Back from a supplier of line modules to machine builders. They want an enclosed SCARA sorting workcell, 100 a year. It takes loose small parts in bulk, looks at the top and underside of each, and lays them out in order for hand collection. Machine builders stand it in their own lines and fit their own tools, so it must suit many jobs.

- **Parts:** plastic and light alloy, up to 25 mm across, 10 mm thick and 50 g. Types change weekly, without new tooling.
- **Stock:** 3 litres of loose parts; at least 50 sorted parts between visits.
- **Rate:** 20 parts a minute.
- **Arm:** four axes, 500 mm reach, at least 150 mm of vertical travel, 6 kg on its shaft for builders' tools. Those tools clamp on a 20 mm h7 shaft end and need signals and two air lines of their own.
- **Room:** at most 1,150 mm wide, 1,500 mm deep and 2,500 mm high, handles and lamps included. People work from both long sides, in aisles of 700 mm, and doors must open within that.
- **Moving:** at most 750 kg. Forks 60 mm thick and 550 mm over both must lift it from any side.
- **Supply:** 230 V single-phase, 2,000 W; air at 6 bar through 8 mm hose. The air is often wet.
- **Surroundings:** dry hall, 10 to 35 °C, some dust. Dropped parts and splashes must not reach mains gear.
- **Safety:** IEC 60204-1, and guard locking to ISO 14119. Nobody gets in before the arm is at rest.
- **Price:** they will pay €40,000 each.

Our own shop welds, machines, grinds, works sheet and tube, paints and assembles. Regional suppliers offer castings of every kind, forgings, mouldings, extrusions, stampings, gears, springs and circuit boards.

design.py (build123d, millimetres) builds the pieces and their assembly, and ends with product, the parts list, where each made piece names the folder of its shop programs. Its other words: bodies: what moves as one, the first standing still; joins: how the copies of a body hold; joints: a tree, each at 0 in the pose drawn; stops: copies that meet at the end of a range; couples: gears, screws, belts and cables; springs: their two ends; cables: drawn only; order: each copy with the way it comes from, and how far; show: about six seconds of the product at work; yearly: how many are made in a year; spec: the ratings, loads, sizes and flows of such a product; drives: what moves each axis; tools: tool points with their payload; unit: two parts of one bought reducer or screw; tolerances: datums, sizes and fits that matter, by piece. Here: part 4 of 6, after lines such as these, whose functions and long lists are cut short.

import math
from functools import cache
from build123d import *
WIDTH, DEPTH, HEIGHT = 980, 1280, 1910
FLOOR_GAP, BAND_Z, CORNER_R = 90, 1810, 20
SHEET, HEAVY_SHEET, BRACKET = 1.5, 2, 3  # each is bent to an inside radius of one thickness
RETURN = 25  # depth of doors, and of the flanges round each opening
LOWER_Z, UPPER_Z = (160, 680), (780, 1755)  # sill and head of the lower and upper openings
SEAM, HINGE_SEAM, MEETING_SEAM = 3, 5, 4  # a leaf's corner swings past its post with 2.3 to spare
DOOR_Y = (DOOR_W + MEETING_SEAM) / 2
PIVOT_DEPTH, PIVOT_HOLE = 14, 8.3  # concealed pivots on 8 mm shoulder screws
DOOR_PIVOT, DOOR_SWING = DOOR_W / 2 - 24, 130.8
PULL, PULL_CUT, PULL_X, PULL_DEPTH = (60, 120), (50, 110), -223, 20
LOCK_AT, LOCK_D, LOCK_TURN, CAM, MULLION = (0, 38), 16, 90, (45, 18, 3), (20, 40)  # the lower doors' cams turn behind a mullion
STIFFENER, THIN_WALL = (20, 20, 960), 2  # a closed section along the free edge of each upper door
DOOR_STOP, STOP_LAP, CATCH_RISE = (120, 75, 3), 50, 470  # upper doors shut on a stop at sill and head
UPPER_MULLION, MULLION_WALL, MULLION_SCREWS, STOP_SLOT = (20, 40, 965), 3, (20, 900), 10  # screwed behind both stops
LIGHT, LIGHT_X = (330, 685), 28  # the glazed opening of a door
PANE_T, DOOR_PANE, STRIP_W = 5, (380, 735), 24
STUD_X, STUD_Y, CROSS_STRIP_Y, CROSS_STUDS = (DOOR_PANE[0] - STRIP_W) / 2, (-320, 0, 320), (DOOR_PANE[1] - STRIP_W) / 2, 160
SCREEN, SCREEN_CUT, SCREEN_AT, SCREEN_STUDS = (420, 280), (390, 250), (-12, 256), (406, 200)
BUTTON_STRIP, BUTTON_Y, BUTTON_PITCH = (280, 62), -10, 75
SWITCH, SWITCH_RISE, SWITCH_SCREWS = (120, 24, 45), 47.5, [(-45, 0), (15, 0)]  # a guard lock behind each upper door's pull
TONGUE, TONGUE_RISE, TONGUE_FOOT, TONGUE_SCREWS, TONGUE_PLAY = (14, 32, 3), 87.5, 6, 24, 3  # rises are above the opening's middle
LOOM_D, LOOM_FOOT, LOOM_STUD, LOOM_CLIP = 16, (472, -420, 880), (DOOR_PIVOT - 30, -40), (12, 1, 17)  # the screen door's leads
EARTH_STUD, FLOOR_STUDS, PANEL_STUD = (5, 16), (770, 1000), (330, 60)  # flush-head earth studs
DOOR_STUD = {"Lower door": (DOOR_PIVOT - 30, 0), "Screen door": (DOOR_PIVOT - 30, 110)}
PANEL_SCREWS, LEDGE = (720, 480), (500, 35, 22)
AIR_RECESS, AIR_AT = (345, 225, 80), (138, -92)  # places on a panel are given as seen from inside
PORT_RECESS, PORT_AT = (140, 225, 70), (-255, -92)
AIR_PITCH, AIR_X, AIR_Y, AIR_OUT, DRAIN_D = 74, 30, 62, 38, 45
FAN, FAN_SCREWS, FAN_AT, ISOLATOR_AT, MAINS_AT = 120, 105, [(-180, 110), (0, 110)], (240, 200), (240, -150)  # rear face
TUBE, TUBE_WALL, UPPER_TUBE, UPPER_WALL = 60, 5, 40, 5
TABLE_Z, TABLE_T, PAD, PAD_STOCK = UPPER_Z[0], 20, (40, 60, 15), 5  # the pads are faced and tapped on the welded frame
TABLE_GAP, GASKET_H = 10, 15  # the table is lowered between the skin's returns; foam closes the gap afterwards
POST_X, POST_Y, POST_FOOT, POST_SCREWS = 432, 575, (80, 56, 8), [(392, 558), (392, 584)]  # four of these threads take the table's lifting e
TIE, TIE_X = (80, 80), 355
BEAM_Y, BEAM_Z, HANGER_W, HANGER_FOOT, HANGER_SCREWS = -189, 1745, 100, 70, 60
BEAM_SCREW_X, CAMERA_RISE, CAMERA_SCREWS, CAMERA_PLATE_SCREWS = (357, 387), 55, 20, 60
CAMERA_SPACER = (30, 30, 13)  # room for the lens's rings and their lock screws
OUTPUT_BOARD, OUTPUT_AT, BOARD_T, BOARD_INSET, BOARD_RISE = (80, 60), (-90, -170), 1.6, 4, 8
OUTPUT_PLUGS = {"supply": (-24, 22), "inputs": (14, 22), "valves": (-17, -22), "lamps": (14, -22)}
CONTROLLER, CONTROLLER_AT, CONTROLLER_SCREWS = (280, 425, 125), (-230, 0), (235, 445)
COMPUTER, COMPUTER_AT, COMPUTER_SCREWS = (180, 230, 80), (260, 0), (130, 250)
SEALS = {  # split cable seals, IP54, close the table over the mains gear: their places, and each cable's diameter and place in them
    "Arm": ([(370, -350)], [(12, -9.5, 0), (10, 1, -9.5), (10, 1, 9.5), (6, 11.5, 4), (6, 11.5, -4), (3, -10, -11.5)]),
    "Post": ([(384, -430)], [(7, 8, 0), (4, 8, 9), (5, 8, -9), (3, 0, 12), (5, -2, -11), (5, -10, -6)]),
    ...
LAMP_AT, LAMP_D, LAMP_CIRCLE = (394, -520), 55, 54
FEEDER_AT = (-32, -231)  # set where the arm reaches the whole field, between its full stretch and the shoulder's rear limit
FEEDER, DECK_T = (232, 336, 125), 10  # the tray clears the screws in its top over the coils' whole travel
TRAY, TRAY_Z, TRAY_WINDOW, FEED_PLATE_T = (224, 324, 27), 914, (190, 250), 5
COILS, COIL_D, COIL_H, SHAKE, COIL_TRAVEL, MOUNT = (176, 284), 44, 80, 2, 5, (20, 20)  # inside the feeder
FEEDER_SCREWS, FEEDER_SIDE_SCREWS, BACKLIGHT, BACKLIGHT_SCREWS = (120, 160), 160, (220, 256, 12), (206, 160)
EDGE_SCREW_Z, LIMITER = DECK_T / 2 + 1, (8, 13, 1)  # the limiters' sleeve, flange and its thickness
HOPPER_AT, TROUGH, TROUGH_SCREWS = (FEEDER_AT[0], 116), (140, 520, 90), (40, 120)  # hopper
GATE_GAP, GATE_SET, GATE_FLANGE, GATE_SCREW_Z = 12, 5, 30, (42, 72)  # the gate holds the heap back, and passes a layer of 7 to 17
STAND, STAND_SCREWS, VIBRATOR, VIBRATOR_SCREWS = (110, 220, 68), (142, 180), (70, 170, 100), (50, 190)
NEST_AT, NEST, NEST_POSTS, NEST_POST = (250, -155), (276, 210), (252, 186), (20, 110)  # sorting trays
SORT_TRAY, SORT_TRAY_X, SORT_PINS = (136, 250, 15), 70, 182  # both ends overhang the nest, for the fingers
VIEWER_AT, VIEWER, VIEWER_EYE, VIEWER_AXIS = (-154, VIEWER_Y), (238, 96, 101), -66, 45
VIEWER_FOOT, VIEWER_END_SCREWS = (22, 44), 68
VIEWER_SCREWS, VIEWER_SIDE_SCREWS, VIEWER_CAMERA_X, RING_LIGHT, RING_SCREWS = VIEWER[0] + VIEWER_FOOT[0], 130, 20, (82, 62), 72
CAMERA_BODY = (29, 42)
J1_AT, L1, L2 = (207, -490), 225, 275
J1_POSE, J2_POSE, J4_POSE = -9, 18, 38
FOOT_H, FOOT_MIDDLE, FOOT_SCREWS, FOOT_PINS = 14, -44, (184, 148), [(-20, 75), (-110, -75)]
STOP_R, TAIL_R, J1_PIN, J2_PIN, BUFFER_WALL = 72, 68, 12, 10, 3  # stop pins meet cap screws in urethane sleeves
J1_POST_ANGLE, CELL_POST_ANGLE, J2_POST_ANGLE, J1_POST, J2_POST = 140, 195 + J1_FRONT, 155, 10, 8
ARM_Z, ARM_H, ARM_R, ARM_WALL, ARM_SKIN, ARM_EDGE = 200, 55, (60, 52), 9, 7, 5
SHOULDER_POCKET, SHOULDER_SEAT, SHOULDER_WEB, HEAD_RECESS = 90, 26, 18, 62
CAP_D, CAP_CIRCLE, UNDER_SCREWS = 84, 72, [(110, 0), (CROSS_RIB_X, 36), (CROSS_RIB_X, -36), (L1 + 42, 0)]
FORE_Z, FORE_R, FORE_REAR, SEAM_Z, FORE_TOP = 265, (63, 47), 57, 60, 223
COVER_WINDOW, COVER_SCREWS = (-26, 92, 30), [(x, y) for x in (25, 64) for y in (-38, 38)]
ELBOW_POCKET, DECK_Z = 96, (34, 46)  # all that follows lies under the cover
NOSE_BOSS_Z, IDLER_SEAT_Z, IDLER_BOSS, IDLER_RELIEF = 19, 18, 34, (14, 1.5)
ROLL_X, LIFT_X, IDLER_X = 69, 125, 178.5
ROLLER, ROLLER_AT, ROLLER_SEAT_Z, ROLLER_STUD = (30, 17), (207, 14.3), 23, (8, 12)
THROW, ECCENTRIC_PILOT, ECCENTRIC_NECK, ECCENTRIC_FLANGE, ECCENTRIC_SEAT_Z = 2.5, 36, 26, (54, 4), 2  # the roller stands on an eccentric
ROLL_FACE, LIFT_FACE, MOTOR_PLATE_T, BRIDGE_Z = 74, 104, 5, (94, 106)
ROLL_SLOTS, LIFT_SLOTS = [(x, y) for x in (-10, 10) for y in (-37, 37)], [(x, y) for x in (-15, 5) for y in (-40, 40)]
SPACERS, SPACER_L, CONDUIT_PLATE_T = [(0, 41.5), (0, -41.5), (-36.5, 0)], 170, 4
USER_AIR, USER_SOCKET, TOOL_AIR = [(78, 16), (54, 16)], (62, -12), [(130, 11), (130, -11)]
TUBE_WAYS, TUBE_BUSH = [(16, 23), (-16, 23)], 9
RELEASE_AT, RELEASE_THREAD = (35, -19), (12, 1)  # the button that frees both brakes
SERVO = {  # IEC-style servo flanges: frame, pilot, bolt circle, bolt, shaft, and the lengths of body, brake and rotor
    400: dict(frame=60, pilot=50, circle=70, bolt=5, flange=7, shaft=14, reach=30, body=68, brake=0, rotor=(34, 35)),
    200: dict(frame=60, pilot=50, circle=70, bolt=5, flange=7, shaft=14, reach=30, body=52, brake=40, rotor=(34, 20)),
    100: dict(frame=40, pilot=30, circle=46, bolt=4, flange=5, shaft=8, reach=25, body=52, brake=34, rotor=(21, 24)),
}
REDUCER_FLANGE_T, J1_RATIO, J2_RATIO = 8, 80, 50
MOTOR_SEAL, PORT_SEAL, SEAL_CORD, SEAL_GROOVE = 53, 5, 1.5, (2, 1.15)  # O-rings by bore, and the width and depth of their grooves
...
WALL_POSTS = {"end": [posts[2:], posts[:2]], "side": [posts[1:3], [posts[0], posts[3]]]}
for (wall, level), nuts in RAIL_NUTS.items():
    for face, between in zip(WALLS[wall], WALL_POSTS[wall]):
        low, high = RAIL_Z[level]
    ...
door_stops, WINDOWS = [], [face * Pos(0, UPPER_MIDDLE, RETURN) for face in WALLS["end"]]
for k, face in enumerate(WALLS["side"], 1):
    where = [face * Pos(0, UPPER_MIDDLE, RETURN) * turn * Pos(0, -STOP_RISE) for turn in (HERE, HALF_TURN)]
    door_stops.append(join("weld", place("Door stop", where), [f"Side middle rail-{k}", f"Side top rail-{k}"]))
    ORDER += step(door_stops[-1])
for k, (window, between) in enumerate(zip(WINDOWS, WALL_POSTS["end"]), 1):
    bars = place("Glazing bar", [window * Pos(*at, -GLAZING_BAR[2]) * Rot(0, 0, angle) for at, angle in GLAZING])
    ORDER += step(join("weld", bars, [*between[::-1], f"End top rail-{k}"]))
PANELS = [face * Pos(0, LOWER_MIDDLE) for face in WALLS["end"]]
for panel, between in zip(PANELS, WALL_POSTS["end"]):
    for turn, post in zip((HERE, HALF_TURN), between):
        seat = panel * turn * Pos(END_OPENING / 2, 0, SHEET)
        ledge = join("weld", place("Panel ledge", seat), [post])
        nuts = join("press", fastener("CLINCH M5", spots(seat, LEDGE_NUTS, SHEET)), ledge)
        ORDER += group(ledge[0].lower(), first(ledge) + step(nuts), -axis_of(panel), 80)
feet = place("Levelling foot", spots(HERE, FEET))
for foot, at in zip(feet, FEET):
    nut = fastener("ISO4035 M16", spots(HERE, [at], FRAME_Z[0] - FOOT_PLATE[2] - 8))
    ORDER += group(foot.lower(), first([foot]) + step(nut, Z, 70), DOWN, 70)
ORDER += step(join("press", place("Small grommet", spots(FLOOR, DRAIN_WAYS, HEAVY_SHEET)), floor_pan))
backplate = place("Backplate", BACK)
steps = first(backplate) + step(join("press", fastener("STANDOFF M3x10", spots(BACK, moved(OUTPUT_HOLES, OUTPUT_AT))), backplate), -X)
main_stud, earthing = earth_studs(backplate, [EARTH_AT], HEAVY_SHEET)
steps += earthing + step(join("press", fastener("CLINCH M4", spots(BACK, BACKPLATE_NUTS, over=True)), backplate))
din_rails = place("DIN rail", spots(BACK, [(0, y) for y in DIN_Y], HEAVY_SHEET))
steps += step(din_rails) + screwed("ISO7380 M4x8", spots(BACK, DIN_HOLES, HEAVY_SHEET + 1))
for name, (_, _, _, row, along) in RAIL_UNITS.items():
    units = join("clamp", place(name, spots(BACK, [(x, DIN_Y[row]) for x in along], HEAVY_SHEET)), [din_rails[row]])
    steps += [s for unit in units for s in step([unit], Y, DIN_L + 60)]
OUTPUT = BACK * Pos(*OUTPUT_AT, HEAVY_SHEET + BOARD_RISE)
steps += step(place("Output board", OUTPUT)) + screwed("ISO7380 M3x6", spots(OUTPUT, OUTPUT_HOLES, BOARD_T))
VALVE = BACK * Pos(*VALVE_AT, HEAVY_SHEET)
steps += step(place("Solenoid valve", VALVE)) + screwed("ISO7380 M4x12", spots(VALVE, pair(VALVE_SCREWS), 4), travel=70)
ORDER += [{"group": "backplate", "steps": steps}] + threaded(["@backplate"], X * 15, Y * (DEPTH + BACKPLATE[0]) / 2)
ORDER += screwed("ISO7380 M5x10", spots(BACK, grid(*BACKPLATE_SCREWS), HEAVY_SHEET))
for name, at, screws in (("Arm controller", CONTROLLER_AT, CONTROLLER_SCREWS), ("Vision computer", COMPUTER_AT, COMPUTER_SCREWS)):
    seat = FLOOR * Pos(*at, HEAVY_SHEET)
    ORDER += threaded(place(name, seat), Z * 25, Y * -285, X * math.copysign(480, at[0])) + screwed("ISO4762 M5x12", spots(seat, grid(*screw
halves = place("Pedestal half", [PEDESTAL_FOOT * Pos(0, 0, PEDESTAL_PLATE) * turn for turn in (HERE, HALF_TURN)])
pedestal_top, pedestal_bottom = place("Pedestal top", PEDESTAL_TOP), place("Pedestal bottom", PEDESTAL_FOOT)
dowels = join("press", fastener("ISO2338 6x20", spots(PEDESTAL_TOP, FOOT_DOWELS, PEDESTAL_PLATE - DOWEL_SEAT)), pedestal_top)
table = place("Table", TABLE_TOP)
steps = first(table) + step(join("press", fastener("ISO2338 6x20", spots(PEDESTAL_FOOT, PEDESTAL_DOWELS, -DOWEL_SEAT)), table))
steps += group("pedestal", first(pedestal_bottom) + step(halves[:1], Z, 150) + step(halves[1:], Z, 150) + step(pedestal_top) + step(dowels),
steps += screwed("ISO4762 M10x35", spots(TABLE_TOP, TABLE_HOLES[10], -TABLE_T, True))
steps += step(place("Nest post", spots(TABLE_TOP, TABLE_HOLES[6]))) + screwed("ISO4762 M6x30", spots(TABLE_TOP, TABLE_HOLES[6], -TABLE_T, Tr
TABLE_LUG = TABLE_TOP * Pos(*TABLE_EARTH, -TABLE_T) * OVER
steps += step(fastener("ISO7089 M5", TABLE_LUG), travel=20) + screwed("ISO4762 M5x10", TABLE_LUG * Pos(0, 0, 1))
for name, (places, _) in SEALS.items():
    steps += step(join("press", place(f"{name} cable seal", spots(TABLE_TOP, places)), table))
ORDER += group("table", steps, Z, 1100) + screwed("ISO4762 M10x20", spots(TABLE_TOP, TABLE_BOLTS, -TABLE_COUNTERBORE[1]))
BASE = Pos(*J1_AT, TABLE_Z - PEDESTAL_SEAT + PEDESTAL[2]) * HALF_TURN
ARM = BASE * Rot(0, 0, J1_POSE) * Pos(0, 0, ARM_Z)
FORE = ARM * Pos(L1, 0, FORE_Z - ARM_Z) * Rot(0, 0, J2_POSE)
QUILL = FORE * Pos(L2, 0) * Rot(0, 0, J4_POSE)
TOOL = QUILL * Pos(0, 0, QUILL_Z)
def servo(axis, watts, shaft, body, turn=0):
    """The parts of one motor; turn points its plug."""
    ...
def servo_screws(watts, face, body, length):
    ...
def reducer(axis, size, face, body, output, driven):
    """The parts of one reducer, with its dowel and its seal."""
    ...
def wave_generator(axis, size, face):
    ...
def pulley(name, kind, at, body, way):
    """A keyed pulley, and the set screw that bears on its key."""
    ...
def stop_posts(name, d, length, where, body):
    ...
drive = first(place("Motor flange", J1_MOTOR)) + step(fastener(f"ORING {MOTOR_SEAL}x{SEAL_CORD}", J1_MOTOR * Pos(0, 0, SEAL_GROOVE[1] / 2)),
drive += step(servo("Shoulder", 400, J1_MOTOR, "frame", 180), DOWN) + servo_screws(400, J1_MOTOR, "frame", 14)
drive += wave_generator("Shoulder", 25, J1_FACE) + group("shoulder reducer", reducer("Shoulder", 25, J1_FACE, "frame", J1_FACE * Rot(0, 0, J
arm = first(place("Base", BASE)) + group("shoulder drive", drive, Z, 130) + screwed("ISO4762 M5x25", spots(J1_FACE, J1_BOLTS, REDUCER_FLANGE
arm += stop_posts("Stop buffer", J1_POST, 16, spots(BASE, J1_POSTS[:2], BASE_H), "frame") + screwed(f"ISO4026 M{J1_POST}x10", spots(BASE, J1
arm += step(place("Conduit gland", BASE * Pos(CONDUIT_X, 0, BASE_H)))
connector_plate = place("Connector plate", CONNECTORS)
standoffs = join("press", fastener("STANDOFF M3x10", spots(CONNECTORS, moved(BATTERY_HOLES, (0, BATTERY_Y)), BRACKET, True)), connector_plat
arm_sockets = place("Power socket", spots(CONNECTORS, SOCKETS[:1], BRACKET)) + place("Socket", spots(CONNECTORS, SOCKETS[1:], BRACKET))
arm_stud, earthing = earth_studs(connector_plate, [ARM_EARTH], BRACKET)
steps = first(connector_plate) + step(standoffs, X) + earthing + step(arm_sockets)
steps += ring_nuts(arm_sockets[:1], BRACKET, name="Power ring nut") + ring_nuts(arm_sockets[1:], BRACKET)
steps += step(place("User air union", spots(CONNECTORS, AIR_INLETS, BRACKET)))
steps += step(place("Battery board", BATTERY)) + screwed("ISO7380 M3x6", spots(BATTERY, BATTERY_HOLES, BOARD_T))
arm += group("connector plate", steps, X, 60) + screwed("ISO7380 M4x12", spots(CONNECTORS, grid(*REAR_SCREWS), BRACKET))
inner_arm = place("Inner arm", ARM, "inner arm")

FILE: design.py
steps = first(inner_arm) + step(join("press", fastener(f"ISO2338 {J1_PIN}x40", spots(ARM, J1_PINS, STOP_PIN_DEPTH, True), "inner arm"), inner_arm))
steps += stop_posts("Elbow stop buffer", J2_POST, 18, spots(ARM, J2_POSTS, ARM_H), "inner arm")
arm += group("inner arm", steps, Z, 80) + screwed("ISO4762 M6x30", spots(ARM, J1_OUTPUT_BOLTS, SHOULDER_SEAT + SHOULDER_WEB), "inner arm", locked=True)
arm += step(place("Shoulder cap", ARM * Pos(0, 0, ARM_H), "inner arm")) + screwed("ISO7380 M3x6", spots(ARM, CAP_SCREWS, ARM_H + SHEET), "inner arm", locked=True)

J2_FACE, J2_MOTOR = FORE * Pos(0, 0, DECK_Z[0]) * OVER, FORE * Pos(0, 0, DECK_Z[1]) * OVER
chassis = place("Forearm chassis", FORE, "forearm")
fore = first(chassis) + step(join("press", fastener(f"ISO2338 {J2_PIN}x28", FORE * Pos(STOP_R, 0, PIN_BOSS_Z) * OVER, "forearm"), chassis))
fore += step(join("press", fastener("ISO2338 4x16", spots(FORE, BRIDGE_PINS, BRIDGE_Z[0] - BRIDGE_PIN_DEPTH), "forearm"), chassis))
fore += group("elbow reducer", reducer("Elbow", 20, J2_FACE, "forearm", J2_FACE * Rot(0, 0, J2_POSE), "inner arm"), DOWN, 70)
fore += screwed("ISO4762 M4x20", spots(J2_FACE, J2_BOLTS, REDUCER_FLANGE_T), "forearm", 70, True)
fore += step(fastener(f"ORING {MOTOR_SEAL}x{SEAL_CORD}", J2_MOTOR * Pos(0, 0, SEAL_GROOVE[1] / 2), "forearm"), Z, 20)
fore += group("elbow motor", first(servo("Elbow", 400, J2_MOTOR, "forearm")) + wave_generator("Elbow", 20, J2_FACE), Z, 120) + servo_screws(400, J2_MOTOR, "forearm", 16)
fore += step(place("Tool air union", spots(FORE, TOOL_AIR, 0, True), "forearm"))

SPLINE = FORE * Pos(L2, 0, NUT_SEAT_Z)
SPLINE_PULLEY = QUILL * Pos(0, 0, ROLL_LOW_Z + PULLEY["spline"][1]) * OVER
fore += step(place("Spline nut bearing", SPLINE, "forearm") + place("Spline nut", QUILL * Pos(0, 0, NUT_SEAT_Z), "spline nut"), DOWN)
fore += screwed("ISO4762 M4x14", spots(SPLINE, NUT_SCREWS, -NUT_FLANGE[1], True), "forearm", locked=True)


def belt(name, x, z):
    return [{"put": place(name, FORE * Pos(x, 0, z + 1), "forearm"), "in_place": "wound"}]


IDLER_AXIS = FORE * Pos(IDLER_X, 0)
shaft = place("Intermediate shaft", IDLER_AXIS, "intermediate shaft")
keys = place("Key", [IDLER_AXIS * Plane.YZ.location * Pos(0, z, d / 2 - KEY[d][1]) for z, d in KEYSEATS], "intermediate shaft")
steps = first(shaft) + step(keys, travel=20) + pulley("Pinion", "pinion", IDLER_AXIS * Pos(0, 0, ROLL_LOW_Z), "intermediate shaft", DOWN)
steps += pulley("Idler pulley", "idler", IDLER_AXIS * Pos(0, 0, ROLL_HIGH_Z), "intermediate shaft", Z)
for z, way in ((IDLER_SEAT_Z - IDLER_BEARING[2], DOWN), (BRIDGE_Z[0], Z)):
    inner = join("press", place("Bearing inner ring", IDLER_AXIS * Pos(0, 0, z), "intermediate shaft"), shaft)
    steps += step(inner + place("Bearing outer ring", IDLER_AXIS * Pos(0, 0, z), "forearm"), way, 20)
fore += group("intermediate shaft", steps + belt("Roll output belt", IDLER_X, ROLL_LOW_Z), Z, 110)  # the belt hangs on the pinion, under the idler pulley


def belt_motor(axis, watts, x, face_z, turn, pulley_name, kind, teeth_top, slots):
    """A motor on its plate, with its pulley."""
    face, plate = FORE * Pos(x, 0, face_z) * OVER, FORE * Pos(x, 0, face_z - MOTOR_PLATE_T)
    steps = first(servo(axis, watts, face, "forearm", turn))
    steps += pulley(pulley_name, kind, FORE * Pos(x, 0, teeth_top) * OVER, f"{axis.lower()} rotor", DOWN)
    if axis == "Lift":  # the load hangs on this pulley: a washer keeps it on its shaft
        end = face * Pos(0, 0, SERVO[watts]["reach"])
        steps += step(place("End washer", end, "lift rotor")) + screwed("ISO4762 M5x12", end * Pos(0, 0, END_WASHER[2]), "lift rotor", locked=True)
    steps += step(place(f"{axis} motor plate", plate, "forearm"), DOWN) + servo_screws(watts, face * Rot(0, 0, turn), "forearm", SERVO[watts]["flange"] + MOTOR_PLATE_T)
    steps = group(f"{axis.lower()} motor", steps, Z, 130) + step(fastener("ISO7089 M4", spots(plate, slots, MOTOR_PLATE_T), "forearm"), travel=130)
    return steps + screwed("ISO4762 M4x12", spots(plate, slots, MOTOR_PLATE_T + 0.8), "forearm", 130)


# The roller rises behind the loose belt, and the spline pulley slides down into that; the eccentric is then turned, and its screws tightened.
ECCENTRIC, ROLLER_SEAT = FORE * Pos(*ECCENTRIC_AT, ECCENTRIC_SEAT_Z), FORE * Pos(*ROLLER_AT, ROLLER_SEAT_Z)
roller = place("Roller post", ROLLER_SEAT, "forearm") + place("Tension roller", ROLLER_SEAT * Pos(0, 0, ROLLER_RISE), "tension roller")
fore += group("tensioner", first(place("Tension eccentric", ECCENTRIC, "forearm")) + step(roller, travel=30), DOWN, 70)
fore += step(place("Spline pulley", SPLINE_PULLEY, "spline nut"), Z, 100)
fore += screwed("ISO4762 M4x30", spots(SPLINE_PULLEY, NUT_PULLEY_BOLTS, -PULLEY_FLANGE, True), "spline nut", locked=True)
clamps = spots(FORE, ECCENTRIC_SCREWS, ECCENTRIC_SEAT_Z - ECCENTRIC_FLANGE[1], True)
fore += step(fastener("ISO7089 M4", clamps, "forearm"), travel=20) + screwed("ISO4762 M4x12", [at * Pos(0, 0, 0.8) for at in clamps], "forearm")
fore += belt_motor("Roll", 100, ROLL_X, ROLL_FACE, -90, "Pinion", "pinion", ROLL_HIGH_Z + PULLEY["idler"][1], ROLL_SLOTS) + belt("Roll motor belt", ROLL_X, ROLL_HIGH_Z)
BRIDGE = FORE * Pos(L2, 0, BRIDGE_Z[0])
SCREW_NUT, SCREW_PULLEY = FORE * Pos(L2, 0, BRIDGE_Z[1]) * OVER, FORE * Pos(L2, 0, LIFT_BELT_Z)
steps = first(place("Nut bracket", BRIDGE, "forearm")) + step(place("Screw nut bearing", SCREW_NUT, "forearm") + place("Screw nut", SCREW_NUT, "screw nut"), Z)
steps += screwed("ISO4762 M4x14", spots(SCREW_NUT, NUT_SCREWS, -NUT_FLANGE[1], True), "forearm", locked=True)
steps += step(place("Screw pulley", SCREW_PULLEY, "screw nut"), DOWN)
steps += screwed("ISO4762 M4x30", spots(SCREW_PULLEY, NUT_PULLEY_BOLTS, -PULLEY_FLANGE, True), "screw nut", locked=True) + belt("Lift belt", LIFT_X, LIFT_BELT_Z)
steps += step(join("glue", place("Lift buffer", FORE * Pos(L2, 0, BRIDGE_Z[0] + NUT_L), "screw nut"), ["Screw nut-1"]))
fore += group("nut bracket", steps, Z, 100) + screwed("ISO4762 M5x20", spots(FORE, BRIDGE_SCREWS, BRIDGE_Z[1]), "forearm", locked=True)
fore += belt_motor("Lift", 200, LIFT_X, LIFT_FACE, 0, "Lift pulley", "lift", LIFT_BELT_Z + PULLEY["lift"][1], LIFT_SLOTS)
quill = place("Screw spline shaft", TOOL, "tool shaft")
collars = join("clamp", place("Stop collar", [QUILL * Pos(0, 0, z) for z in (LOWER_COLLAR_Z, QUILL_Z + QUILL_L - COLLAR[1])], "tool shaft"), quill)
fore += step(quill, Z, 350) + step(collars[:1], DOWN) + step(collars[1:], Z)
TOP = FORE * Pos(0, 0, DECK_Z[1] + SPACER_L + CONDUIT_PLATE_T)
fore += step(place("Hexagon spacer", spots(FORE, SPACERS, DECK_Z[1]), "forearm"), travel=120)
plate = place("Conduit plate", TOP * Pos(0, 0, -CONDUIT_PLATE_T), "forearm")
bushes = join("press", place("Tube grommet", spots(TOP, TUBE_WAYS, -CONDUIT_PLATE_T, True), "forearm"), plate)
release = place("Brake release button", spots(TOP, [RELEASE_AT]), "forearm")
fore += group("conduit plate", first(plate) + step(bushes + release), Z, 60) + screwed("ISO10642 M5x12", spots(TOP, SPACERS), "forearm", locked=True)
fore += step(place("Conduit gland", TOP, "forearm") + place("User air union", spots(TOP, USER_AIR), "forearm") + place("User socket", spots(TOP, [USER_SOCKET]), "forearm"))
fore += step(place("Forearm cover", FORE, "forearm"), Z, 340) + screwed("ISO7380 M4x8", spots(FORE, COVER_SCREWS, FORE_TOP), "forearm")
arm += group("forearm", fore, Z, 60) + screwed("ISO4762 M6x25", spots(ARM, moved(J2_OUTPUT_BOLTS, ELBOW[0]), ELBOW_SEAT, True), "inner arm", 70, True)
arm += threaded(place("Arm underside", ARM * Pos(0, 0, -SHEET), "inner arm"), DOWN * 3, axis_of(ARM, X) * 100)
arm += screwed("ISO7380 M3x6", spots(ARM, UNDER_SCREWS, -SHEET, True), "inner arm", locked=True)

STEM = TOOL * Pos(0, 0, HOLDER_Z[0])
TOOL_SIDE = TOOL * Plane.YZ.location
steps = first(place("Tool holder", TOOL, "tool shaft"))
steps += step(fastener(f"ORING {PORT_SEAL}x{SEAL_CORD}", spots(TOOL_SIDE, [(0, PORT_Z)], (HOLDER - SEAL_GROOVE[1]) / 2), "tool shaft"), travel=20)
steps += step(place("Ejector", TOOL, "tool shaft"), axis_of(TOOL, X)) + screwed("ISO4762 M3x10", spots(TOOL_SIDE, EJECTOR_BOLTS, HOLDER / 2 + 5), "tool shaft")
steps += step(place("Push-in fitting", spots(TOOL, EJECTOR_PORTS, EJECTOR[3]), "tool shaft"))
steps += step(place("Level compensator", STEM, "tool shaft"), DOWN, 90) + step(place("Suction cup", STEM * Pos(0, 0, -STEM_L), "tool shaft"), DOWN)
arm += group("tool", steps, DOWN, 50) + screwed("ISO4026 M5x8", spots(TOOL_SIDE, [(0, z) for z in HOLDER_SET_Z], 1 - QUILL_D / 2 - 8, True), "tool shaft", 25, True)
ORDER += group("arm", arm, Z, 900) + screwed("ISO4762 M8x25", spots(BASE, moved(FOOT_BOLTS, (FOOT_MIDDLE, 0)), FOOT_H))
ORDER += step(place("Power plug", place_of(arm_sockets[0])) + place("Plug", place_of(arm_sockets[1])), travel=25)

# ---------------------------------------------------------------- feeder, hopper, trays, upward camera
def side_screws(deck, size, spacing, on):
    """Through a housing's flanges into the edges of its base."""
    return screwed("ISO7380 M4x8", [s for turn in (HERE, HALF_TURN) for s in spots(deck * turn * on.location, pair(spacing, 0, (0, EDGE_SCREW_Z)), size / 2)], travel=20)


FEED = TABLE_TOP * Pos(*FEEDER_AT)
FEED_TOP, FEED_TRAY = FEED * Pos(0, 0, FEEDER[2] + HOUSING_LIFT) * Rot(0, 180, 0), Pos(*FEEDER_AT, TRAY_Z)
steps = first(place("Feeder base", FEED))
for at in spots(FEED, grid(*COILS), DECK_T):
    steps += step(place("Voice coil", at) + place("Voice coil rod", at, "feeder tray"))
ORDER += group("feeder", steps + screwed("ISO10642 M6x16", spots(FEED, grid(*COILS), 0, True), locked=True), Z, 150) + screwed("ISO4762 M6x20", spots(FEED, grid(*FEEDER_SCREWS), DECK_T))
steps = first(place("Feeder housing", FEED_TOP)) + step(place("Backlight", FEED_TOP * Pos(0, 0, SHEET)), travel=150)
steps += step(join("press", place("Port grommet", FEED * frame((0, FEEDER[1] / 2, FEEDER_PORT_Z), Y)), ["Feeder housing-1"]))
ORDER += group("feeder housing", steps + screwed("ISO7380 M4x8", spots(FEED_TOP, grid(*BACKLIGHT_SCREWS), 0, True)), Z, 150)
ORDER += side_screws(FEED, FEEDER[0], FEEDER_SIDE_SCREWS, Plane.YZ)
feeder_springs = place("Feeder spring", spots(FEED, grid(*COILS), DECK_T + COIL_H))
ORDER += step(feeder_springs) + step(place("Tray mount", spots(FEED_TRAY, grid(*COILS), -MOUNT[1]), "feeder tray"))
for name, z in (("Feeder tray", 0), ("Feeder plate", HEAVY_SHEET), ("Feeder rim", HEAVY_SHEET + FEED_PLATE_T)):
    ORDER += step(place(name, FEED_TRAY * Pos(0, 0, z), "feeder tray"))
ORDER += step(place("Compression limiter", spots(FEED_TRAY, grid(*COILS), HEAVY_SHEET), "feeder tray"))
ORDER += screwed("ISO7380 M5x16", spots(FEED_TRAY, grid(*COILS), HEAVY_SHEET + LIMITER_L + LIMITER[2]), "feeder tray", locked=True)

HOPPER = TABLE_TOP * Pos(*HOPPER_AT)
stand = place("Hopper stand", HOPPER)
nuts = join("press", fastener("CLINCH M5", spots(HOPPER, grid(*VIBRATOR_SCREWS), STAND[2] - BRACKET, True)), stand)
ORDER += group("hopper stand", first(stand) + step(nuts, travel=90), Z, 150) + screwed("ISO7380 M6x12", spots(HOPPER, grid(*STAND_SCREWS), BRACKET))
ORDER += step(place("Vibrator", HOPPER * Pos(0, 0, STAND[2]))) + screwed("ISO4762 M5x12", spots(HOPPER, grid(*VIBRATOR_SCREWS), STAND[2] + 6), locked=True)
TROUGH_SEAT = HOPPER * Pos(0, 0, STAND[2] + VIBRATOR[2])
steps = first(place("Hopper trough", TROUGH_SEAT)) + step(place("Hopper gate", TROUGH_SEAT * Pos(0, GATE_Y, GATE_Z)), travel=100)
sides = [TROUGH_SEAT * frame((way * TROUGH[0] / 2, GATE_Y + GATE_SCREW_Y, z), way * X) for way in (-1, 1) for z in GATE_SCREW_Z]
steps += step(fastener("ISO7089 M4", sides), travel=20) + screwed("ISO7380 M4x12", [at * Pos(0, 0, 0.8) for at in sides])
steps += screwed("ISO10511 M4", [at * Pos(0, 0, -2 * SHEET) * OVER for at in sides], travel=20)
ORDER += group("hopper trough", steps, Z, 60) + screwed("ISO7380 M4x8", spots(TROUGH_SEAT, grid(*TROUGH_SCREWS), SHEET), locked=True)

NEST_SEAT = TABLE_TOP * Pos(*NEST_AT, NEST_POST[1])
nest = place("Nest plate", NEST_SEAT)
ORDER += step(nest) + screwed("ISO10642 M6x20", spots(NEST_SEAT, grid(*NEST_POSTS), DECK_T))
ORDER += step(join("press", fastener("ISO2338 6x14", spots(NEST_SEAT, NEST_PINS)), nest))
ORDER += step(join("rests", place("Sorting tray", spots(NEST_SEAT, pair(2 * SORT_TRAY_X), DECK_T)), nest))


def camera(at, lens, screw=6, spacer=0):
    """A camera with its lens; its mounting face is toward +y."""
    body, optic = place("Camera", at), place(lens, at * Pos(0, 0, CAMERA_BODY[1] / 2))
    screws = spots(at * Plane.XZ.location, pair(CAMERA_SCREWS), -CAMERA_BODY[0] / 2 - spacer - BRACKET, True)
    return step(body, -axis_of(at, Y)) + screwed(f"ISO4762 M3x{screw}", screws) + step(optic, travel=30)


VIEW = TABLE_TOP * Pos(*VIEWER_AT)
VIEW_TOP, VIEW_BRACKET = VIEW * Pos(0, 0, VIEWER[2] + HOUSING_LIFT) * OVER, VIEW * Pos(*VIEWER_BRACKET_AT, DECK_T)
steps = first(place("Viewer bracket", VIEW_BRACKET)) + camera(VIEW * frame((VIEWER_BRACKET_AT[0], 0, VIEWER_AXIS), -X, Z), "Mirror lens")
ORDER += step(place("Viewer base", VIEW), travel=100) + screwed("ISO4762 M6x20", spots(VIEW, pair(VIEWER_SCREWS), DECK_T))
ORDER += group("upward camera", steps, Z, 60) + screwed("ISO4762 M4x12", spots(VIEW_BRACKET, VIEWER_BRACKET_SCREWS, BRACKET))
viewer_socket = place("Socket", VIEW * frame((VIEWER[0] / 2, 0, VIEWER_AXIS), X))
steps = first(place("Viewer cover", VIEW_TOP)) + step(place("Ring light", VIEW_TOP * Pos(VIEWER_EYE, 0)), travel=110)
steps += screwed("ISO7380 M3x6", spots(VIEW_TOP, pair(RING_SCREWS, 0, (VIEWER_EYE, 0)), 0, True)) + step(viewer_socket) + ring_nuts(viewer_socket, SHEET)
ORDER += group("viewer cover", steps, Z, 110) + side_screws(VIEW, VIEWER[1], VIEWER_SIDE_SCREWS, Plane.XZ)
for turn in (HERE, HALF_TURN):
    end = VIEW * turn * Plane.YZ.location
    ORDER += threaded(fastener("ISO7380 M4x8", spots(end, pair(VIEWER_END_SCREWS, 0, (0, EDGE_SCREW_Z)), VIEWER[0] / 2)), axis_of(end) * 30, Z * 30, Y * -200)
ORDER += step(place("Plug", place_of(viewer_socket[0])), travel=25)

# ---------------------------------------------------------------- end windows, screwed on from inside, and the foam round the table
ORDER += step(join("glue", place("Corner gasket", corners((0, 0), TABLE_Z - GASKET_H / 2)), table), Z, 20)
for window in WINDOWS:
    strips = [window * Pos(*at, PANE_T) * Rot(0, 0, angle) for at, angle in GLAZING]
    ORDER += step(place("End window", window), Z, 1100) + step(place("Window spacer", spots(window, WINDOW_HOLES)), travel=20)
    ORDER += step(place("Glazing strip", strips), travel=20) + screwed("ISO7380 M5x12", spots(window, WINDOW_HOLES, PANE_T + HEAVY_SHEET), travel=20)
for name, wall, depth in (("Sill gasket", "end", RETURN + PANE_T), ("Table gasket", "side", RETURN)):
    ORDER += step(join("glue", place(name, [face * Pos(0, TABLE_Z - GASKET_H / 2, depth) for face in WALLS[wall]]), table), Z, 20)

# ---------------------------------------------------------------- upper frame and camera beam
post_feet = place("Post foot", corners(POST_FOOT_AT, TABLE_Z + POST_FOOT[2] / 2))
upper_posts = join("weld", place("Upper post", corners((POST_X, POST_Y), TABLE_Z + POST_FOOT[2] + POST_L / 2)), post_feet)
roof_rails = place("Roof rail", both(Pos(-POST_X, 0, ROOF_RAIL_Z) * ALONG_Y))
cross_rails = place("Roof cross rail", both(Pos(0, POST_Y, ROOF_RAIL_Z) * ALONG_X))
join("weld", upper_posts, [roof_rails[k] for k in (1, 0, 0, 1)])
join("weld", upper_posts, [cross_rails[k] for k in (0, 0, 1, 1)])
ties = join("weld", place("Top tie", corners(TIE_AT, BAND_Z + BRACKET / 2)), upper_posts)
steps = first(cross_rails[:1]) + step(upper_posts[:2], DOWN, 1200) + step(roof_rails, Z) + step(upper_posts[2:], -Y) + step(cross_rails[1:], Z)
steps += step(post_feet, DOWN) + step(ties[:2], Y, 100) + step(ties[2:], -Y, 100)
HANGERS = [Pos(0, BEAM_Y, BEAM_Z - UPPER_TUBE / 2 - BRACKET) * turn * Pos(POST_X - UPPER_TUBE / 2, 0) for turn in (HERE, HALF_TURN)]
steps += step(place("Beam hanger", HANGERS), DOWN)
steps += screwed("ISO7380 M5x10", [s for h in HANGERS for s in spots(h * Plane.YZ.location, pair(HANGER_SCREWS, 0, (0, HANGER_RISE)), -BRACKET, True)])
steps += step(place("Camera beam", Pos(0, BEAM_Y, BEAM_Z) * ALONG_X), Y, 120) + screwed("ISO7380 M5x10", [s for h in HANGERS for s in spots(h, HANGER_HOLES, 0, True)])
CAMERA_PLATE = frame((FEEDER_AT[0], BEAM_Y - UPPER_TUBE / 2, BEAM_Z), -Y, X)
OVERHEAD = frame((FEEDER_AT[0], BEAM_Y - UPPER_TUBE / 2 - BRACKET - CAMERA_SPACER[2] - CAMERA_BODY[0] / 2, BEAM_Z + CAMERA_RISE), DOWN, -X)
steps += step(place("Camera plate", CAMERA_PLATE)) + screwed("ISO4762 M5x10", spots(CAMERA_PLATE, pair(CAMERA_PLATE_SCREWS), BRACKET))
steps += step(place("Camera spacer", CAMERA_PLATE * Pos(0, CAMERA_RISE, BRACKET))) + camera(OVERHEAD, "Lens", 20, CAMERA_SPACER[2])


def clips(where, to):
    return step(join("glue", place("Cable clip", where), to), travel=20)


POST_CLIPS = [[frame((POST_X + dx, UPPER_TUBE / 2 - POST_Y, z), Y, Z) for z in (950, 1300, 1650)] for dx in (-7, 7)]
RAIL_CLIPS = [frame((POST_X, y, ROOF_RAIL_Z - UPPER_TUBE / 2), DOWN, Y) for y in (-470, -320)]
BEAM_CLIPS = [frame((x, BEAM_Y, BEAM_Z + UPPER_TUBE / 2), Z, -X) for x in (280, 140)]
steps += clips(sum(POST_CLIPS, []), upper_posts[3:]) + clips(RAIL_CLIPS, roof_rails[1:]) + clips(BEAM_CLIPS, ["Camera beam-1"])
ORDER += group("upper frame", steps, Z, 1100)
for x, y in POST_BOLTS:
    ORDER += threaded(fastener("ISO4762 M8x18", TABLE_TOP * Pos(x, y, POST_FOOT[2])), Z * 45, Y * math.copysign(100, -y), X * math.copysign(200, x))

ORDER += screwed("ISO4762 M5x10", spots(HERE, grid(2 * TIE_X, DEPTH - 2 * PIVOT_DEPTH), BAND_Z + BRACKET))

# ---------------------------------------------------------------- mullions with the guard locks, and the foot of the screen door's loom
LOCK_LEADS = []
for number, spine in enumerate(both(Pos(RETURN + DOOR_STOP[2] + (UPPER_MULLION[0] - WIDTH) / 2, 0, UPPER_MIDDLE)), 1):
    mullion = place("Upper mullion", spine)
    steps = first(mullion)
    for toward in (-1, 1):
        side = frame(spine.position + Y * toward * UPPER_MULLION[1] / 2, toward * Y, Z)
        switch, held = side * Pos(SWITCH_RISE, 0), [side * Pos(rise, 0) * HALF_TURN for rise in (-110, -370)]
        steps += step(place("Door switch", switch)) + screwed("ISO4762 M5x50", spots(switch, SWITCH_SCREWS, SWITCH[2]), travel=70, locked=True) + clips(held, mullion)
        LOCK_LEADS.append((switch, held))
    ORDER += [{"group": f"mullion {number}", "steps": steps}] + threaded([f"@mullion {number}"], Y * 100, axis_of(spine, X) * -120)
    ORDER += screwed("ISO7380 M5x10", spots(spine * TUBE_SIDE.location, MULLION_TAPS, UPPER_MULLION[0] / 2 + DOOR_STOP[2]), locked=True)
LOOM_SEAT = TABLE_TOP * Pos(*LOOM_BRACKET_AT)
LOOM_LOW = LOOM_SEAT * Plane.XZ.location * Pos(*LOOM_CLIP_AT)
loom_bracket = place("Loom bracket", LOOM_SEAT)
steps = first(loom_bracket) + step(join("press", fastener("CLINCH M5", LOOM_LOW * Pos(0, 0, -BRACKET) * OVER), loom_bracket), travel=20)
steps += step(place("Loom clip", LOOM_LOW), travel=20) + screwed("ISO7380 M5x10", LOOM_LOW * Pos(0, 0, 2 * LOOM_CLIP[1]), travel=20)
ORDER += group("loom bracket", steps, X, 120)
ORDER += [s for at in spots(LOOM_SEAT, LOOM_SCREWS, BRACKET) for s in threaded(fastener("ISO7380 M5x12", at), Z * 30, Y * 30, X * 120)]

# ---------------------------------------------------------------- doors
DOOR_JOINTS, DOOR_STOPS, DOOR_STUDS, PIVOT_WAY = [], [], {}, 320


def hang(body, leaf, steps, opening, shut_on, post):
    """Sets a leaf on a washer and puts in its pivot screws; a second washer lies loose under the lower one's head."""
    x, y, _ = point(leaf, DOOR_PIVOT, 0, PIVOT_DEPTH)
    out, skin = -axis_of(leaf), BODIES[body][0]
    head = PIVOT_SHOULDER - (HEAVY_SHEET - 0.9)
    under, over = place("Pivot washer", Pos(x, y, opening[0])), place("Pivot washer", Pos(x, y, opening[0] + SEAM + SHEET), body)
    ORDER.extend(step(under, out, 40) + group(body, steps + step(over, -out, 40), out, 120))
    for pin in place("Door pivot", [Pos(x, y, opening[0] + head), Pos(x, y, opening[1] - head) * OVER]):
        through_roof = threaded([pin], axis_of(place_of(pin)) * PIVOT_WAY, out * -80, Z * (HEIGHT - opening[0]))
        ORDER.extend(through_roof if opening == UPPER_Z else step([pin], travel=40))
    axis = (leaf.position - Vector(x, y, leaf.position.Z)).cross(out).normalized()
    DOOR_JOINTS.append({"name": body, "type": "hinge", "on": "frame", "moves": body, "at": [x, y, opening[0]], "axis": [0, 0, round(axis.Z)], "range": [0, DOOR_SWING], "holds_by": "hand"})
    DOOR_STOPS.extend([{"joint": body, "at": 0, "between": [skin, shut_on]}, {"joint": body, "at": DOOR_SWING, "between": [skin, post]}])


def key_lock(body, leaf, pull, barrel):
    """Screws the cam on behind the mullion, once the leaf hangs and while the ends are still open."""
    lock, at = f"{body} lock", place_of(barrel)
    cam = Location(at.position, leaf.orientation) * Pos(0, 0, CAM_Z)
    way_in = (axis_of(leaf) * 110, axis_of(leaf, X) * DEPTH / 2)
    ORDER.extend(threaded(place("Lock cam", cam, lock), *way_in) + threaded(fastener("ISO7380 M5x10", cam * Pos(0, 0, CAM[2]), lock), *way_in))
    DOOR_JOINTS[-1]["after"] = {lock: LOCK_TURN}
    DOOR_JOINTS.append({"name": lock, "type": "hinge", "on": body, "moves": lock, "at": point(at, 0, 0, 0), "axis": [round(v) for v in axis_of(at)],
                        "range": [0, LOCK_TURN], "holds_by": [pull, barrel]})
    DOOR_STOPS.extend({"joint": lock, "at": end, "between": [barrel, pull]} for end in (0, LOCK_TURN))


def guard_fittings(body, skin, way, toward):
    """The steps that put stiffener, tongue and catch on an upper leaf."""
    spine = frame((way * (WIDTH / 2 - SHEET - STIFFENER[1] / 2), toward * STIFFENER_Y, UPPER_MIDDLE), Z, way * Y)
    face = spine * TUBE_TOP.location * Pos(0, 0, STIFFENER[1] / 2)
    foot = frame(spine.position + Vector(0, toward * STIFFENER[0] / 2, TONGUE_RISE), toward * Y, -way * toward * Z)
    steps = step(join("weld", place("Door stiffener", spine, body), skin), -way * X)
    steps += step(place("Door strike", foot, body) + place("Door catch", spots(face, [CATCH_AT]), body))
    return steps + screwed("ISO7380 M4x10", spots(foot, pair(TONGUE_SCREWS), TONGUE_FOOT), body, locked=True)


for side, way, wall in (("operator", 1, 1), ("far", -1, 0)):
    for level, opening in (("lower", LOWER_Z), ("upper", UPPER_Z)):
        for end, toward, post in zip(("front", "rear"), (-1, 1), WALL_POSTS["side"][wall][::-1]):
            body = f"{side} {level} {end} door"
            leaf = frame((way * WIDTH / 2, toward * DOOR_Y, sum(opening) / 2), -way * X, toward * Y)
            name = "Lower door" if level == "lower" else "Screen door" if (side, end) == ("operator", "front") else "Glazed door"
            skin = place(name, leaf, body)
            steps = first(skin) + (guard_fittings(body, skin, way, toward) if level == "upper" else [])
            seat = leaf * Pos(PULL_X, 0) * (HERE if axis_of(leaf, Y).Z > 0 else HALF_TURN)
            pull = join("snap", place("Door pull", seat, body), skin)
            barrel = place("Lock barrel", seat * Pos(*LOCK_AT), f"{body} lock") if level == "lower" else place("Key guide", seat * Pos(*LOCK_AT), body)
            steps += step(pull + barrel, way * X, 70)
            if name in DOOR_STUD:
                DOOR_STUDS[body], earthing = earth_studs(skin, [DOOR_STUD[name]], SHEET, body)
                steps += earthing
            if name == "Glazed door":
                glazing = leaf * Pos(LIGHT_X, 0)
                steps += step(join("press", fastener("STUD M4x15", spots(glazing, PANE_STUDS), body), skin), way * X, 30)
                steps += step(place("Door pane", glazing * Pos(0, 0, SHEET), body)) + step(place("Retaining strip", spots(glazing, pair(2 * STUD_X), SHEET + PANE_T), body))
                steps += step(place("Cross strip", spots(glazing, pair(0, 2 * CROSS_STRIP_Y), SHEET + PANE_T), body))
                steps += screwed("ISO10511 M4", spots(glazing, PANE_STUDS, 2 * SHEET + PANE_T), body)
            if name == "Screen door":
                SCREEN_SEAT, STRIP_FACE = leaf * Pos(*SCREEN_AT), leaf * Pos(0, BUTTON_Y, -SHEET)
                steps += step(place("Touchscreen", SCREEN_SEAT, body) + join("glue", place("Display", SCREEN_SEAT, body), ["Touchscreen-1"]), way * X, 70)
                steps += screwed("ISO10511 M4", spots(SCREEN_SEAT, grid(*SCREEN_STUDS), SHEET), body, 70) + step(place("Button strip", STRIP_FACE, body), way * X)
                buttons = place("Stop button", spots(STRIP_FACE, BUTTONS[:1], 0, True), body) + place("Push button", spots(STRIP_FACE, BUTTONS[1:], 0, True), body)
                steps += step(buttons, travel=70) + ring_nuts(buttons, 2 * SHEET, body)
                SCREEN_LEAF, LOOM_HIGH = leaf, leaf * Pos(*LOOM_STUD, SHEET)
                steps += step(join("press", fastener("STUD M{}x{}".format(*EARTH_STUD), spots(leaf, [LOOM_STUD]), body), skin), way * X, 20)
                steps += step(place("Loom clip", LOOM_HIGH, body), travel=30) + screwed("ISO10511 M5", LOOM_HIGH * Pos(0, 0, 2 * LOOM_CLIP[1]), body, 30)
            hang(body, leaf, steps, opening, mullions[wall] if level == "lower" else door_stops[wall][0], post)
            if level == "lower":
                key_lock(body, leaf, pull[0], barrel[0])

# ---------------------------------------------------------------- roof
ROOF = Pos(0, 0, HEIGHT - HEAVY_SHEET)
roof = place("Roof", ROOF)
bands = join("weld", place("Band half", both(Pos(0, 0, BAND_Z))), roof)
nuts = join("press", fastener("CLINCH M4", spots(ROOF, LAMP_SCREWS, 0, True)), roof)
bush = join("press", place("Small grommet", ROOF * Pos(*LAMP_AT, HEAVY_SHEET)), roof)
ORDER += group("roof", first(roof) + step(bands[:1], DOWN, 120) + step(bands[1:], DOWN, 120) + step(nuts + bush), Z, 120)
ORDER += screwed("ISO7380 M5x10", spots(ROOF, ROOF_SCREWS, HEAVY_SHEET))
LAMP = Pos(*LAMP_AT, HEIGHT)
tiers = place("Green lamp", LAMP) + place("Amber lamp", LAMP) + place("Lamp ring", [LAMP * Pos(0, 0, z) for z in LAMP_Z[2:]])
ORDER += step(place("Stack light", LAMP) + tiers) + screwed("ISO7380 M4x12", spots(HERE, LAMP_SCREWS, HEIGHT + LAMP_FLANGE_T))

# ---------------------------------------------------------------- end panels
front_panel = place("Front panel", PANELS[0])
AIR_BACK, PORT_BACK = (PANELS[0] * Pos(*at, SHEET + size[2]) * Rot(0, 180, 0) for at, size in ((AIR_AT, AIR_RECESS), (PORT_AT, PORT_RECESS)))
front_stud, earthing = earth_studs(front_panel, [PANEL_STUD], SHEET)
steps = first(front_panel) + step(join("weld", place("Air recess", AIR_BACK) + place("Port recess", PORT_BACK), front_panel), Y) + earthing
AIR_SET = AIR_BACK * Pos(-AIR_X, AIR_Y, AIR_OUT)
air_set = place("Air regulator", AIR_SET) + place("Regulator knob", AIR_SET) + place("Shut-off valve", AIR_SET * Pos(AIR_PITCH + AIR_SIDE, 0))
air_set += place("Air elbow", AIR_SET * Pos(-AIR_PITCH - AIR_SIDE, 0)) + place("Air filter", spots(AIR_SET, pair(2 * AIR_PITCH))) + place("Filter bowl", spots(AIR_SET, pair(2 * AIR_PITCH)))
funnels = place("Drain funnel", [AIR_BACK * Pos(x, -AIR_RECESS[1] / 2, z) * Rot(-90, 0, 0) * HALF_TURN for x, z in DRAINS])
steps += step(join("press", funnels, ["Air recess-1"]), travel=40) + step(air_set, -Y, 100) + screwed("ISO4762 M5x10", spots(AIR_BACK, AIR_SCREWS, 0, True))
grommets = place("Small grommet", spots(PORT_BACK, PORTS[:2], SHEET)) + place("Port grommet", spots(PORT_BACK, PORTS[2:4], SHEET))
steps += step(join("press", grommets, ["Port recess-1"]), travel=90)
steps += step(join("press", place("Small grommet", spots(AIR_BACK, AIR_HOSE_HOLES, 0, True)), ["Air recess-1"]))
couplings = place("Air coupling", spots(PORT_BACK, PORTS[4:], SHEET))
ORDER += group("front panel", steps + step(couplings, travel=110) + ring_nuts(couplings, SHEET), -Y, 150)
isolator = place("Isolator", spots(PANELS[1], [ISOLATOR_AT], 0, True))
rear_panel = place("Rear panel", PANELS[1])
rear_stud, earthing = earth_studs(rear_panel, [PANEL_STUD], SHEET)
steps = first(rear_panel) + earthing + step(place("Fan", spots(PANELS[1], FAN_AT, SHEET))) + step(isolator, travel=80) + ring_nuts(isolator, SHEET)
steps += step(place("Isolator body", place_of(isolator[0])), -Y, 20)
steps += step(place("Cord gland", spots(PANELS[1], [MAINS_AT], 0, True)) + place("Gland nut", spots(PANELS[1], [MAINS_AT], SHEET)))
steps += screwed("ISO7380 M4x12", [s for at in FAN_AT for s in spots(PANELS[1], grid(FAN_SCREWS, FAN_SCREWS, at), 0, True)])
ORDER += group("rear panel", steps, Y, 120) + screwed("ISO7380 M5x10", [s for panel in PANELS for s in spots(panel, grid(*PANEL_SCREWS), 0, True)])


# ================================================================ cables and hoses
CABLES = []
POWER, SIGNAL, EARTH, HOSE, WHITE_TUBE = "black rubber", "grey plastic", "#9bb82a plastic", "#2f6fb8 plastic", "#d8d8d2 plastic"
MAINS_PAIR, SUPPLY_PAIR = 6, 8  # across two cores of 1.5 mm2 behind the breaker, and two of 4 mm2 from the power supply
SCREEN_DOOR = "operator upper front door"


def on(body, place, *points):
    """Corners of a cable's way that a body carries."""
    return [(body, Vector(point(place, *p))) for p in points]


def cable(d, finish, *way):
    """Runs straight from corner to corner, and takes each in a bend of five diameters' radius, or less where the room is short."""
    way = [p if isinstance(p[0], str) else ("frame", Vector(p)) for p in way]
    legs = [b[1] - a[1] for a, b in zip(way, way[1:])]
    through = [(*way[0], legs[0])]
    for k, (a, b) in enumerate(zip(legs, legs[1:]), 1):
        turn = math.radians(a.get_angle(b))
        room = min(a.length * (0.95 if k == 1 else 0.49), b.length * (0.95 if k == len(legs) - 1 else 0.49))
        reach = min(max(5 * d * math.tan(turn / 2), 5 * d), room)
        through += [(way[k][0], way[k][1] - a.normalized() * reach, a), (way[k][0], way[k][1] + b.normalized() * reach, b)]
    through.append((*way[-1], legs[-1]))
    laid(d, finish, through)


def laid(d, finish, through):
    CABLES.append({"d": d, "finish": finish, "through": [[body, [round(v, 1) for v in at], [round(v, 3) for v in way.normalized()]] for body, at, way in through]})


def spliced(d, finish, start, middle, end):
    """One cable of two runs of corners; between them it curves freely through the points of middle."""
    cable(d, finish, *start)
    cable(d, finish, *end)
    tail, head = CABLES.pop()["through"], CABLES.pop()["through"]
    laid(d, finish, [(body, Vector(at), Vector(way)) for body, at, way in head + middle + tail])


def terminal(copy, side, along=0, out=20, depth=25):
    """From a terminal on top of a rail unit (side 1) or under it (-1), so far out."""
    height = RAIL_UNITS[copy.rpartition("-")[0]][1] / 2
    return [point(place_of(copy), along, side * (height + k), depth) for k in (0, out)]


def jumper(d, finish, start, end):
    """Between two terminals, at the level that the first gives."""
    cable(d, finish, *start, (*end[1][:2], start[1][2]), end[0])

def table_seal(name, way, below=120, above=50, copy=0):
    """Up through a cable's own hole in one of the table's seals."""
    places, ways = SEALS[name]
    (x, y), = moved([ways[way][1:]], places[copy])
    return [(x, y, TABLE_Z - below), (x, y, TABLE_Z + above)]


def clipped(held, past=35):
    """Straight through a row of cable clips."""
    return [point(held[0], -past, 0, CLIP_RISE), point(held[-1], past, 0, CLIP_RISE)]


def controller_port(y, z, proud=8):
    """Into the arm controller's panel, from above."""
    return [point(place_of("Arm controller-1"), -CONTROLLER[0] / 2 - out, y, up) for out, up in ((70, z + 200), (70, z), (proud, z))]


# ---------------------------------------------------------------- mains
ISOLATOR, MAINS = place_of("Isolator-1"), PANELS[1] * Pos(*MAINS_AT)
cable(8, POWER, *[(MAINS_AT[0], DEPTH / 2 + y, 4) for y in (260, 80)], point(MAINS, 0, 0, -80), point(MAINS, 0, 0, 120), point(ISOLATOR, 0, 5, -120), point(ISOLATOR, 0, 5, -60))
cable(MAINS_PAIR, POWER, *terminal("Breaker-1", 1, 0, 65, 45), (77, 380, 665), point(ISOLATOR, 0, -5, -130), point(ISOLATOR, 0, -5, -60))
jumper(MAINS_PAIR, POWER, terminal("Breaker-1", -1, 0, 30), terminal("Mains filter-1", -1))
jumper(MAINS_PAIR, POWER, terminal("Mains filter-1", 1, 9, 25), terminal("Contactor-1", 1))
jumper(MAINS_PAIR, POWER, terminal("Mains filter-1", 1, -9, 45), terminal("Power supply-1", 1))
jumper(MAINS_PAIR, POWER, terminal("Contactor-1", -1, -9, 30), terminal("Contactor-2", -1, -9))
cable(8, POWER, *terminal("Contactor-2", 1, 0, 110, 58), (-250, -105, 707), *controller_port(-170, 62, 14))
cable(MAINS_PAIR, POWER, *terminal("Mains filter-1", 1, 0, 70, 50), (82, -190, 672), (-250, -190, 672), (-250, 170, 672), *controller_port(170, 62, 14))


# ---------------------------------------------------------------- earth; each wire ends in a ring lug under its nut, not drawn
def stud_lead(stud, out, body="frame"):
    return on(body, place_of(stud), (0, 0, EARTH_STUD[1]), (0, 0, EARTH_STUD[1] + out))


def earth_way(side, k, out, depth=25):
    """Each protective conductor has a way of its own in the earth terminal."""
    return terminal("Earth terminal-1", side, 9 * (k - 3.5), out, depth)


cable(3, EARTH, point(MAINS, 0, 5, 60), point(MAINS, -20, 5, 110), *earth_way(-1, 7, 60)[::-1])
cable(3, EARTH, *earth_way(-1, 6, 150, 40), *stud_lead(main_stud[0], 44)[::-1])
cable(3, EARTH, *earth_way(-1, 5, 90, 40), (300, 480, 230), *stud_lead(floor_studs[3], 40)[::-1])
jumper(3, EARTH, earth_way(1, 0, 50, 18), terminal("Power supply-1", 1, 18, depth=18))
jumper(3, EARTH, earth_way(1, 1, 60, 12), terminal("Mains filter-1", 1, 18, depth=12))
cable(3, EARTH, *earth_way(1, 2, 60, 36), (68, 200, 684), (-250, 200, 684), *controller_port(*CONTROLLER_EARTH, EARTH_STUD[1]))
cable(3, EARTH, *earth_way(1, 3, 45, 36), point(TABLE_LUG, 0, 0, 90), point(TABLE_LUG, 0, 0, 6))
cable(3, EARTH, *earth_way(-1, 3, 45, 40), (280, 200, 482), *table_seal("Arm", 5, 170, 90), (372, -420, 1078), *stud_lead(arm_stud[0], 24)[::-1])
cable(3, EARTH, *stud_lead(floor_studs[3], 70), (300, 500, 480), *stud_lead(rear_stud[0], 60)[::-1])
cable(3, EARTH, *stud_lead(floor_studs[0], 70), (-300, -480, 480), *stud_lead(front_stud[0], 60)[::-1])
for stud, body in zip(floor_studs, ("far lower front door", "far lower rear door", "operator lower front door", "operator lower rear door")):
    loop = place_of(stud).position + Z * 330  # slack for the door's swing
    cable(3, EARTH, stud_lead(stud, 0)[0], tuple(loop), (loop.X * 1.12, loop.Y, loop.Z), *stud_lead(DOOR_STUDS[body][0], 40, body)[::-1])

# ---------------------------------------------------------------- 24 V, and the stop circuit
jumper(SUPPLY_PAIR, POWER, terminal("Terminal block-1", 1, -50, 30, 12), terminal("Power supply-1", -1, depth=12))
for k, (unit, along) in enumerate((("Safety relay-1", -14), ("Safety relay-1", -5), ("Light controller-1", -5))):  # the relay's own supply, and that of its contacts
    jumper(3, POWER, terminal("Terminal block-1", 1, 9 * k - 32, 40 + 5 * k, 20), terminal(unit, -1, along, depth=20))
jumper(4, POWER, terminal("Safety relay-1", 1, 14, 25, 20), terminal("Feeder driver-1", 1, -9, depth=20))
cable(6, SIGNAL, *terminal("Safety relay-1", 1, 5, 90, 58), (-250, 47, 698), *controller_port(50, 85))  # safe stop on two channels, and the brakes' supply
cable(3, POWER, *terminal("Terminal block-1", 1, 4, 30, 40), (200, -206, 450), (200, -206, 690), (-250, -206, 690), *controller_port(0, 85))  # for the brake release
for k, unit in enumerate(("Input output module-1", "Network switch-1")):
    jumper(3, POWER, terminal("Terminal block-1", -1, 50 - 9 * k, 42 + 5 * k, 12), terminal(unit, -1, -14, depth=12))
for k in range(2):
    jumper(3, SIGNAL, terminal("Safety relay-1", -1, 5, 26 + 5 * k, 45 + 8 * k), terminal(f"Contactor-{k + 1}", -1, 12, depth=45 + 8 * k))
jumper(3, SIGNAL, terminal("Input output module-1", 1, 20, 42, 44), terminal("Safety relay-1", -1, -5, depth=44))
COMPUTER_SEAT = place_of("Vision computer-1")


def computer_port(y):
    return [point(COMPUTER_SEAT, -COMPUTER[0] / 2 - out, y, up) for out, up in ((40, 120), (40, 35), (0, 35))]


def board_port(x, y):
    return [point(OUTPUT, x, y, z) for z in (45, BOARD_T)]


cable(4, POWER, *terminal("Terminal block-1", -1, -50, 40, 35), *computer_port(-90))
cable(3, POWER, *terminal("Terminal block-1", -1, 23, 50, 35), *board_port(*OUTPUT_PLUGS["supply"]))
cable(4, SIGNAL, *terminal("Input output module-1", -1, -40, 25, 40), *board_port(*OUTPUT_PLUGS["inputs"]))
cable(3, POWER, *board_port(*OUTPUT_PLUGS["valves"])[::-1], (140, 17, 290), *terminal("Safety relay-1", -1, -14, 190, 100)[::-1])
cable(3, POWER, *terminal("Safety relay-1", -1, 14, 255, 100), point(VALVE, -50, 0, 50), point(VALVE, -20.5, 0, 50))
for k, at in enumerate(FAN_AT):
    corner = PANELS[1] * Pos(at[0] + 52, at[1] - 44, SHEET + FAN_T)
    cable(3, POWER, *terminal("Terminal block-1", -1, -40 + 9 * k, 160, 40), (110, -180, 180 + 4 * k), (110, 420, 180 + 4 * k), point(corner, 0, 0, 60), point(corner, 0, 0, 0))
cable(5, SIGNAL, *terminal("Network switch-1", -1, 0, 25, 55), *computer_port(60))
jumper(5, SIGNAL, terminal("Network switch-1", 1, -16, 25, 35), terminal("Input output module-1", 1, 40, depth=35))
for k, unit in enumerate(("Feeder driver-1", "Light controller-1")):
    jumper(5, SIGNAL, terminal("Network switch-1", 1, 16 + 9 * k, 50 - 10 * k, 35), terminal(unit, -1, 14, depth=35))
cable(5, SIGNAL, *terminal("Network switch-1", 1, 16, 30, 55), (190, 76, 470), (190, 76, 710), (-250, 76, 710), *controller_port(100, 85))


for k, (switch, held) in enumerate(LOCK_LEADS):  # each lock's lead carries its two channels and its solenoid's supply
    lead = [point(switch, -SWITCH[0] / 2 - out, 0, 12) for out in (0, 25)]
    down = table_seal("Lock", k % 2, 48 + 5 * k, 35, 1 - k // 2)
    relay = terminal("Safety relay-1", 1, 9 * k - 14, down[0][2] - 607, 85)
    cable(4, SIGNAL, *lead, *clipped(held), *down[::-1], *relay[::-1])


# ---------------------------------------------------------------- to the screen door: the loom rises beside the hinge, so that the swing only twists it
def in_loom(clip, at, along):
    return point(clip, LOOM_AXIS[0] + at[0], along, LOOM_AXIS[1] + at[1])


def loom_bow(at):
    """The loom hangs in a bow, whose slack is more than the open door takes up."""
    return [("frame", in_loom(LOOM_LOW, (at[0], at[1] - 25), 110), Z)]


def door_lead(d, finish, source, way, at, rise, *end):
    """From the post's seal through the loom, at its place in the bundle, and on along the door."""
    start = [*source, *table_seal("Post", way, 140, 42), *[in_loom(LOOM_LOW, at, y) for y in (-45, 15)]]
    spliced(d, finish, start, loom_bow(at), [*on(SCREEN_DOOR, HERE, *[in_loom(LOOM_HIGH, at, y) for y in (-15, rise)]), *end])


def behind(copy, depth, x=0, out=40):
    """Down into the terminals of a device on the screen door, so that its wires lie no deeper than it does."""
    return on(SCREEN_DOOR, place_of(copy), (x, -out, 8 - depth), (x, -9.5, 8 - depth))


spliced(LOOM_D, POWER, [in_loom(LOOM_LOW, (0, 0), y) for y in (-15, 15)], loom_bow((0, 0)), on(SCREEN_DOOR, HERE, *[in_loom(LOOM_HIGH, (0, 0), y) for y in (-15, 15)]))
door_lead(7, SIGNAL, computer_port(-40)[::-1], 0, (3, 0), 105, *on(SCREEN_DOOR, SCREEN_SEAT, (150, -170, 25), (150, 2 - SCREEN_CUT[1] / 2, 25)))
door_lead(4, SIGNAL, terminal("Safety relay-1", 1, -14, 35, 70), 1, (-2.5, -3.5), 65, *behind("Stop button-1", 48))
door_lead(5, SIGNAL, [*terminal("Input output module-1", 1, -40, 30, 48), (220, -90, 452)], 2, (-3.5, 2), 80, *behind("Push button-1", 42, 4, 55))
door_lead(3, EARTH, [*earth_way(-1, 4, 30, 48), (260, 230, 497)], 3, (0.5, 5), 95, *stud_lead(DOOR_STUDS[SCREEN_DOOR][0], 30, SCREEN_DOOR)[::-1])
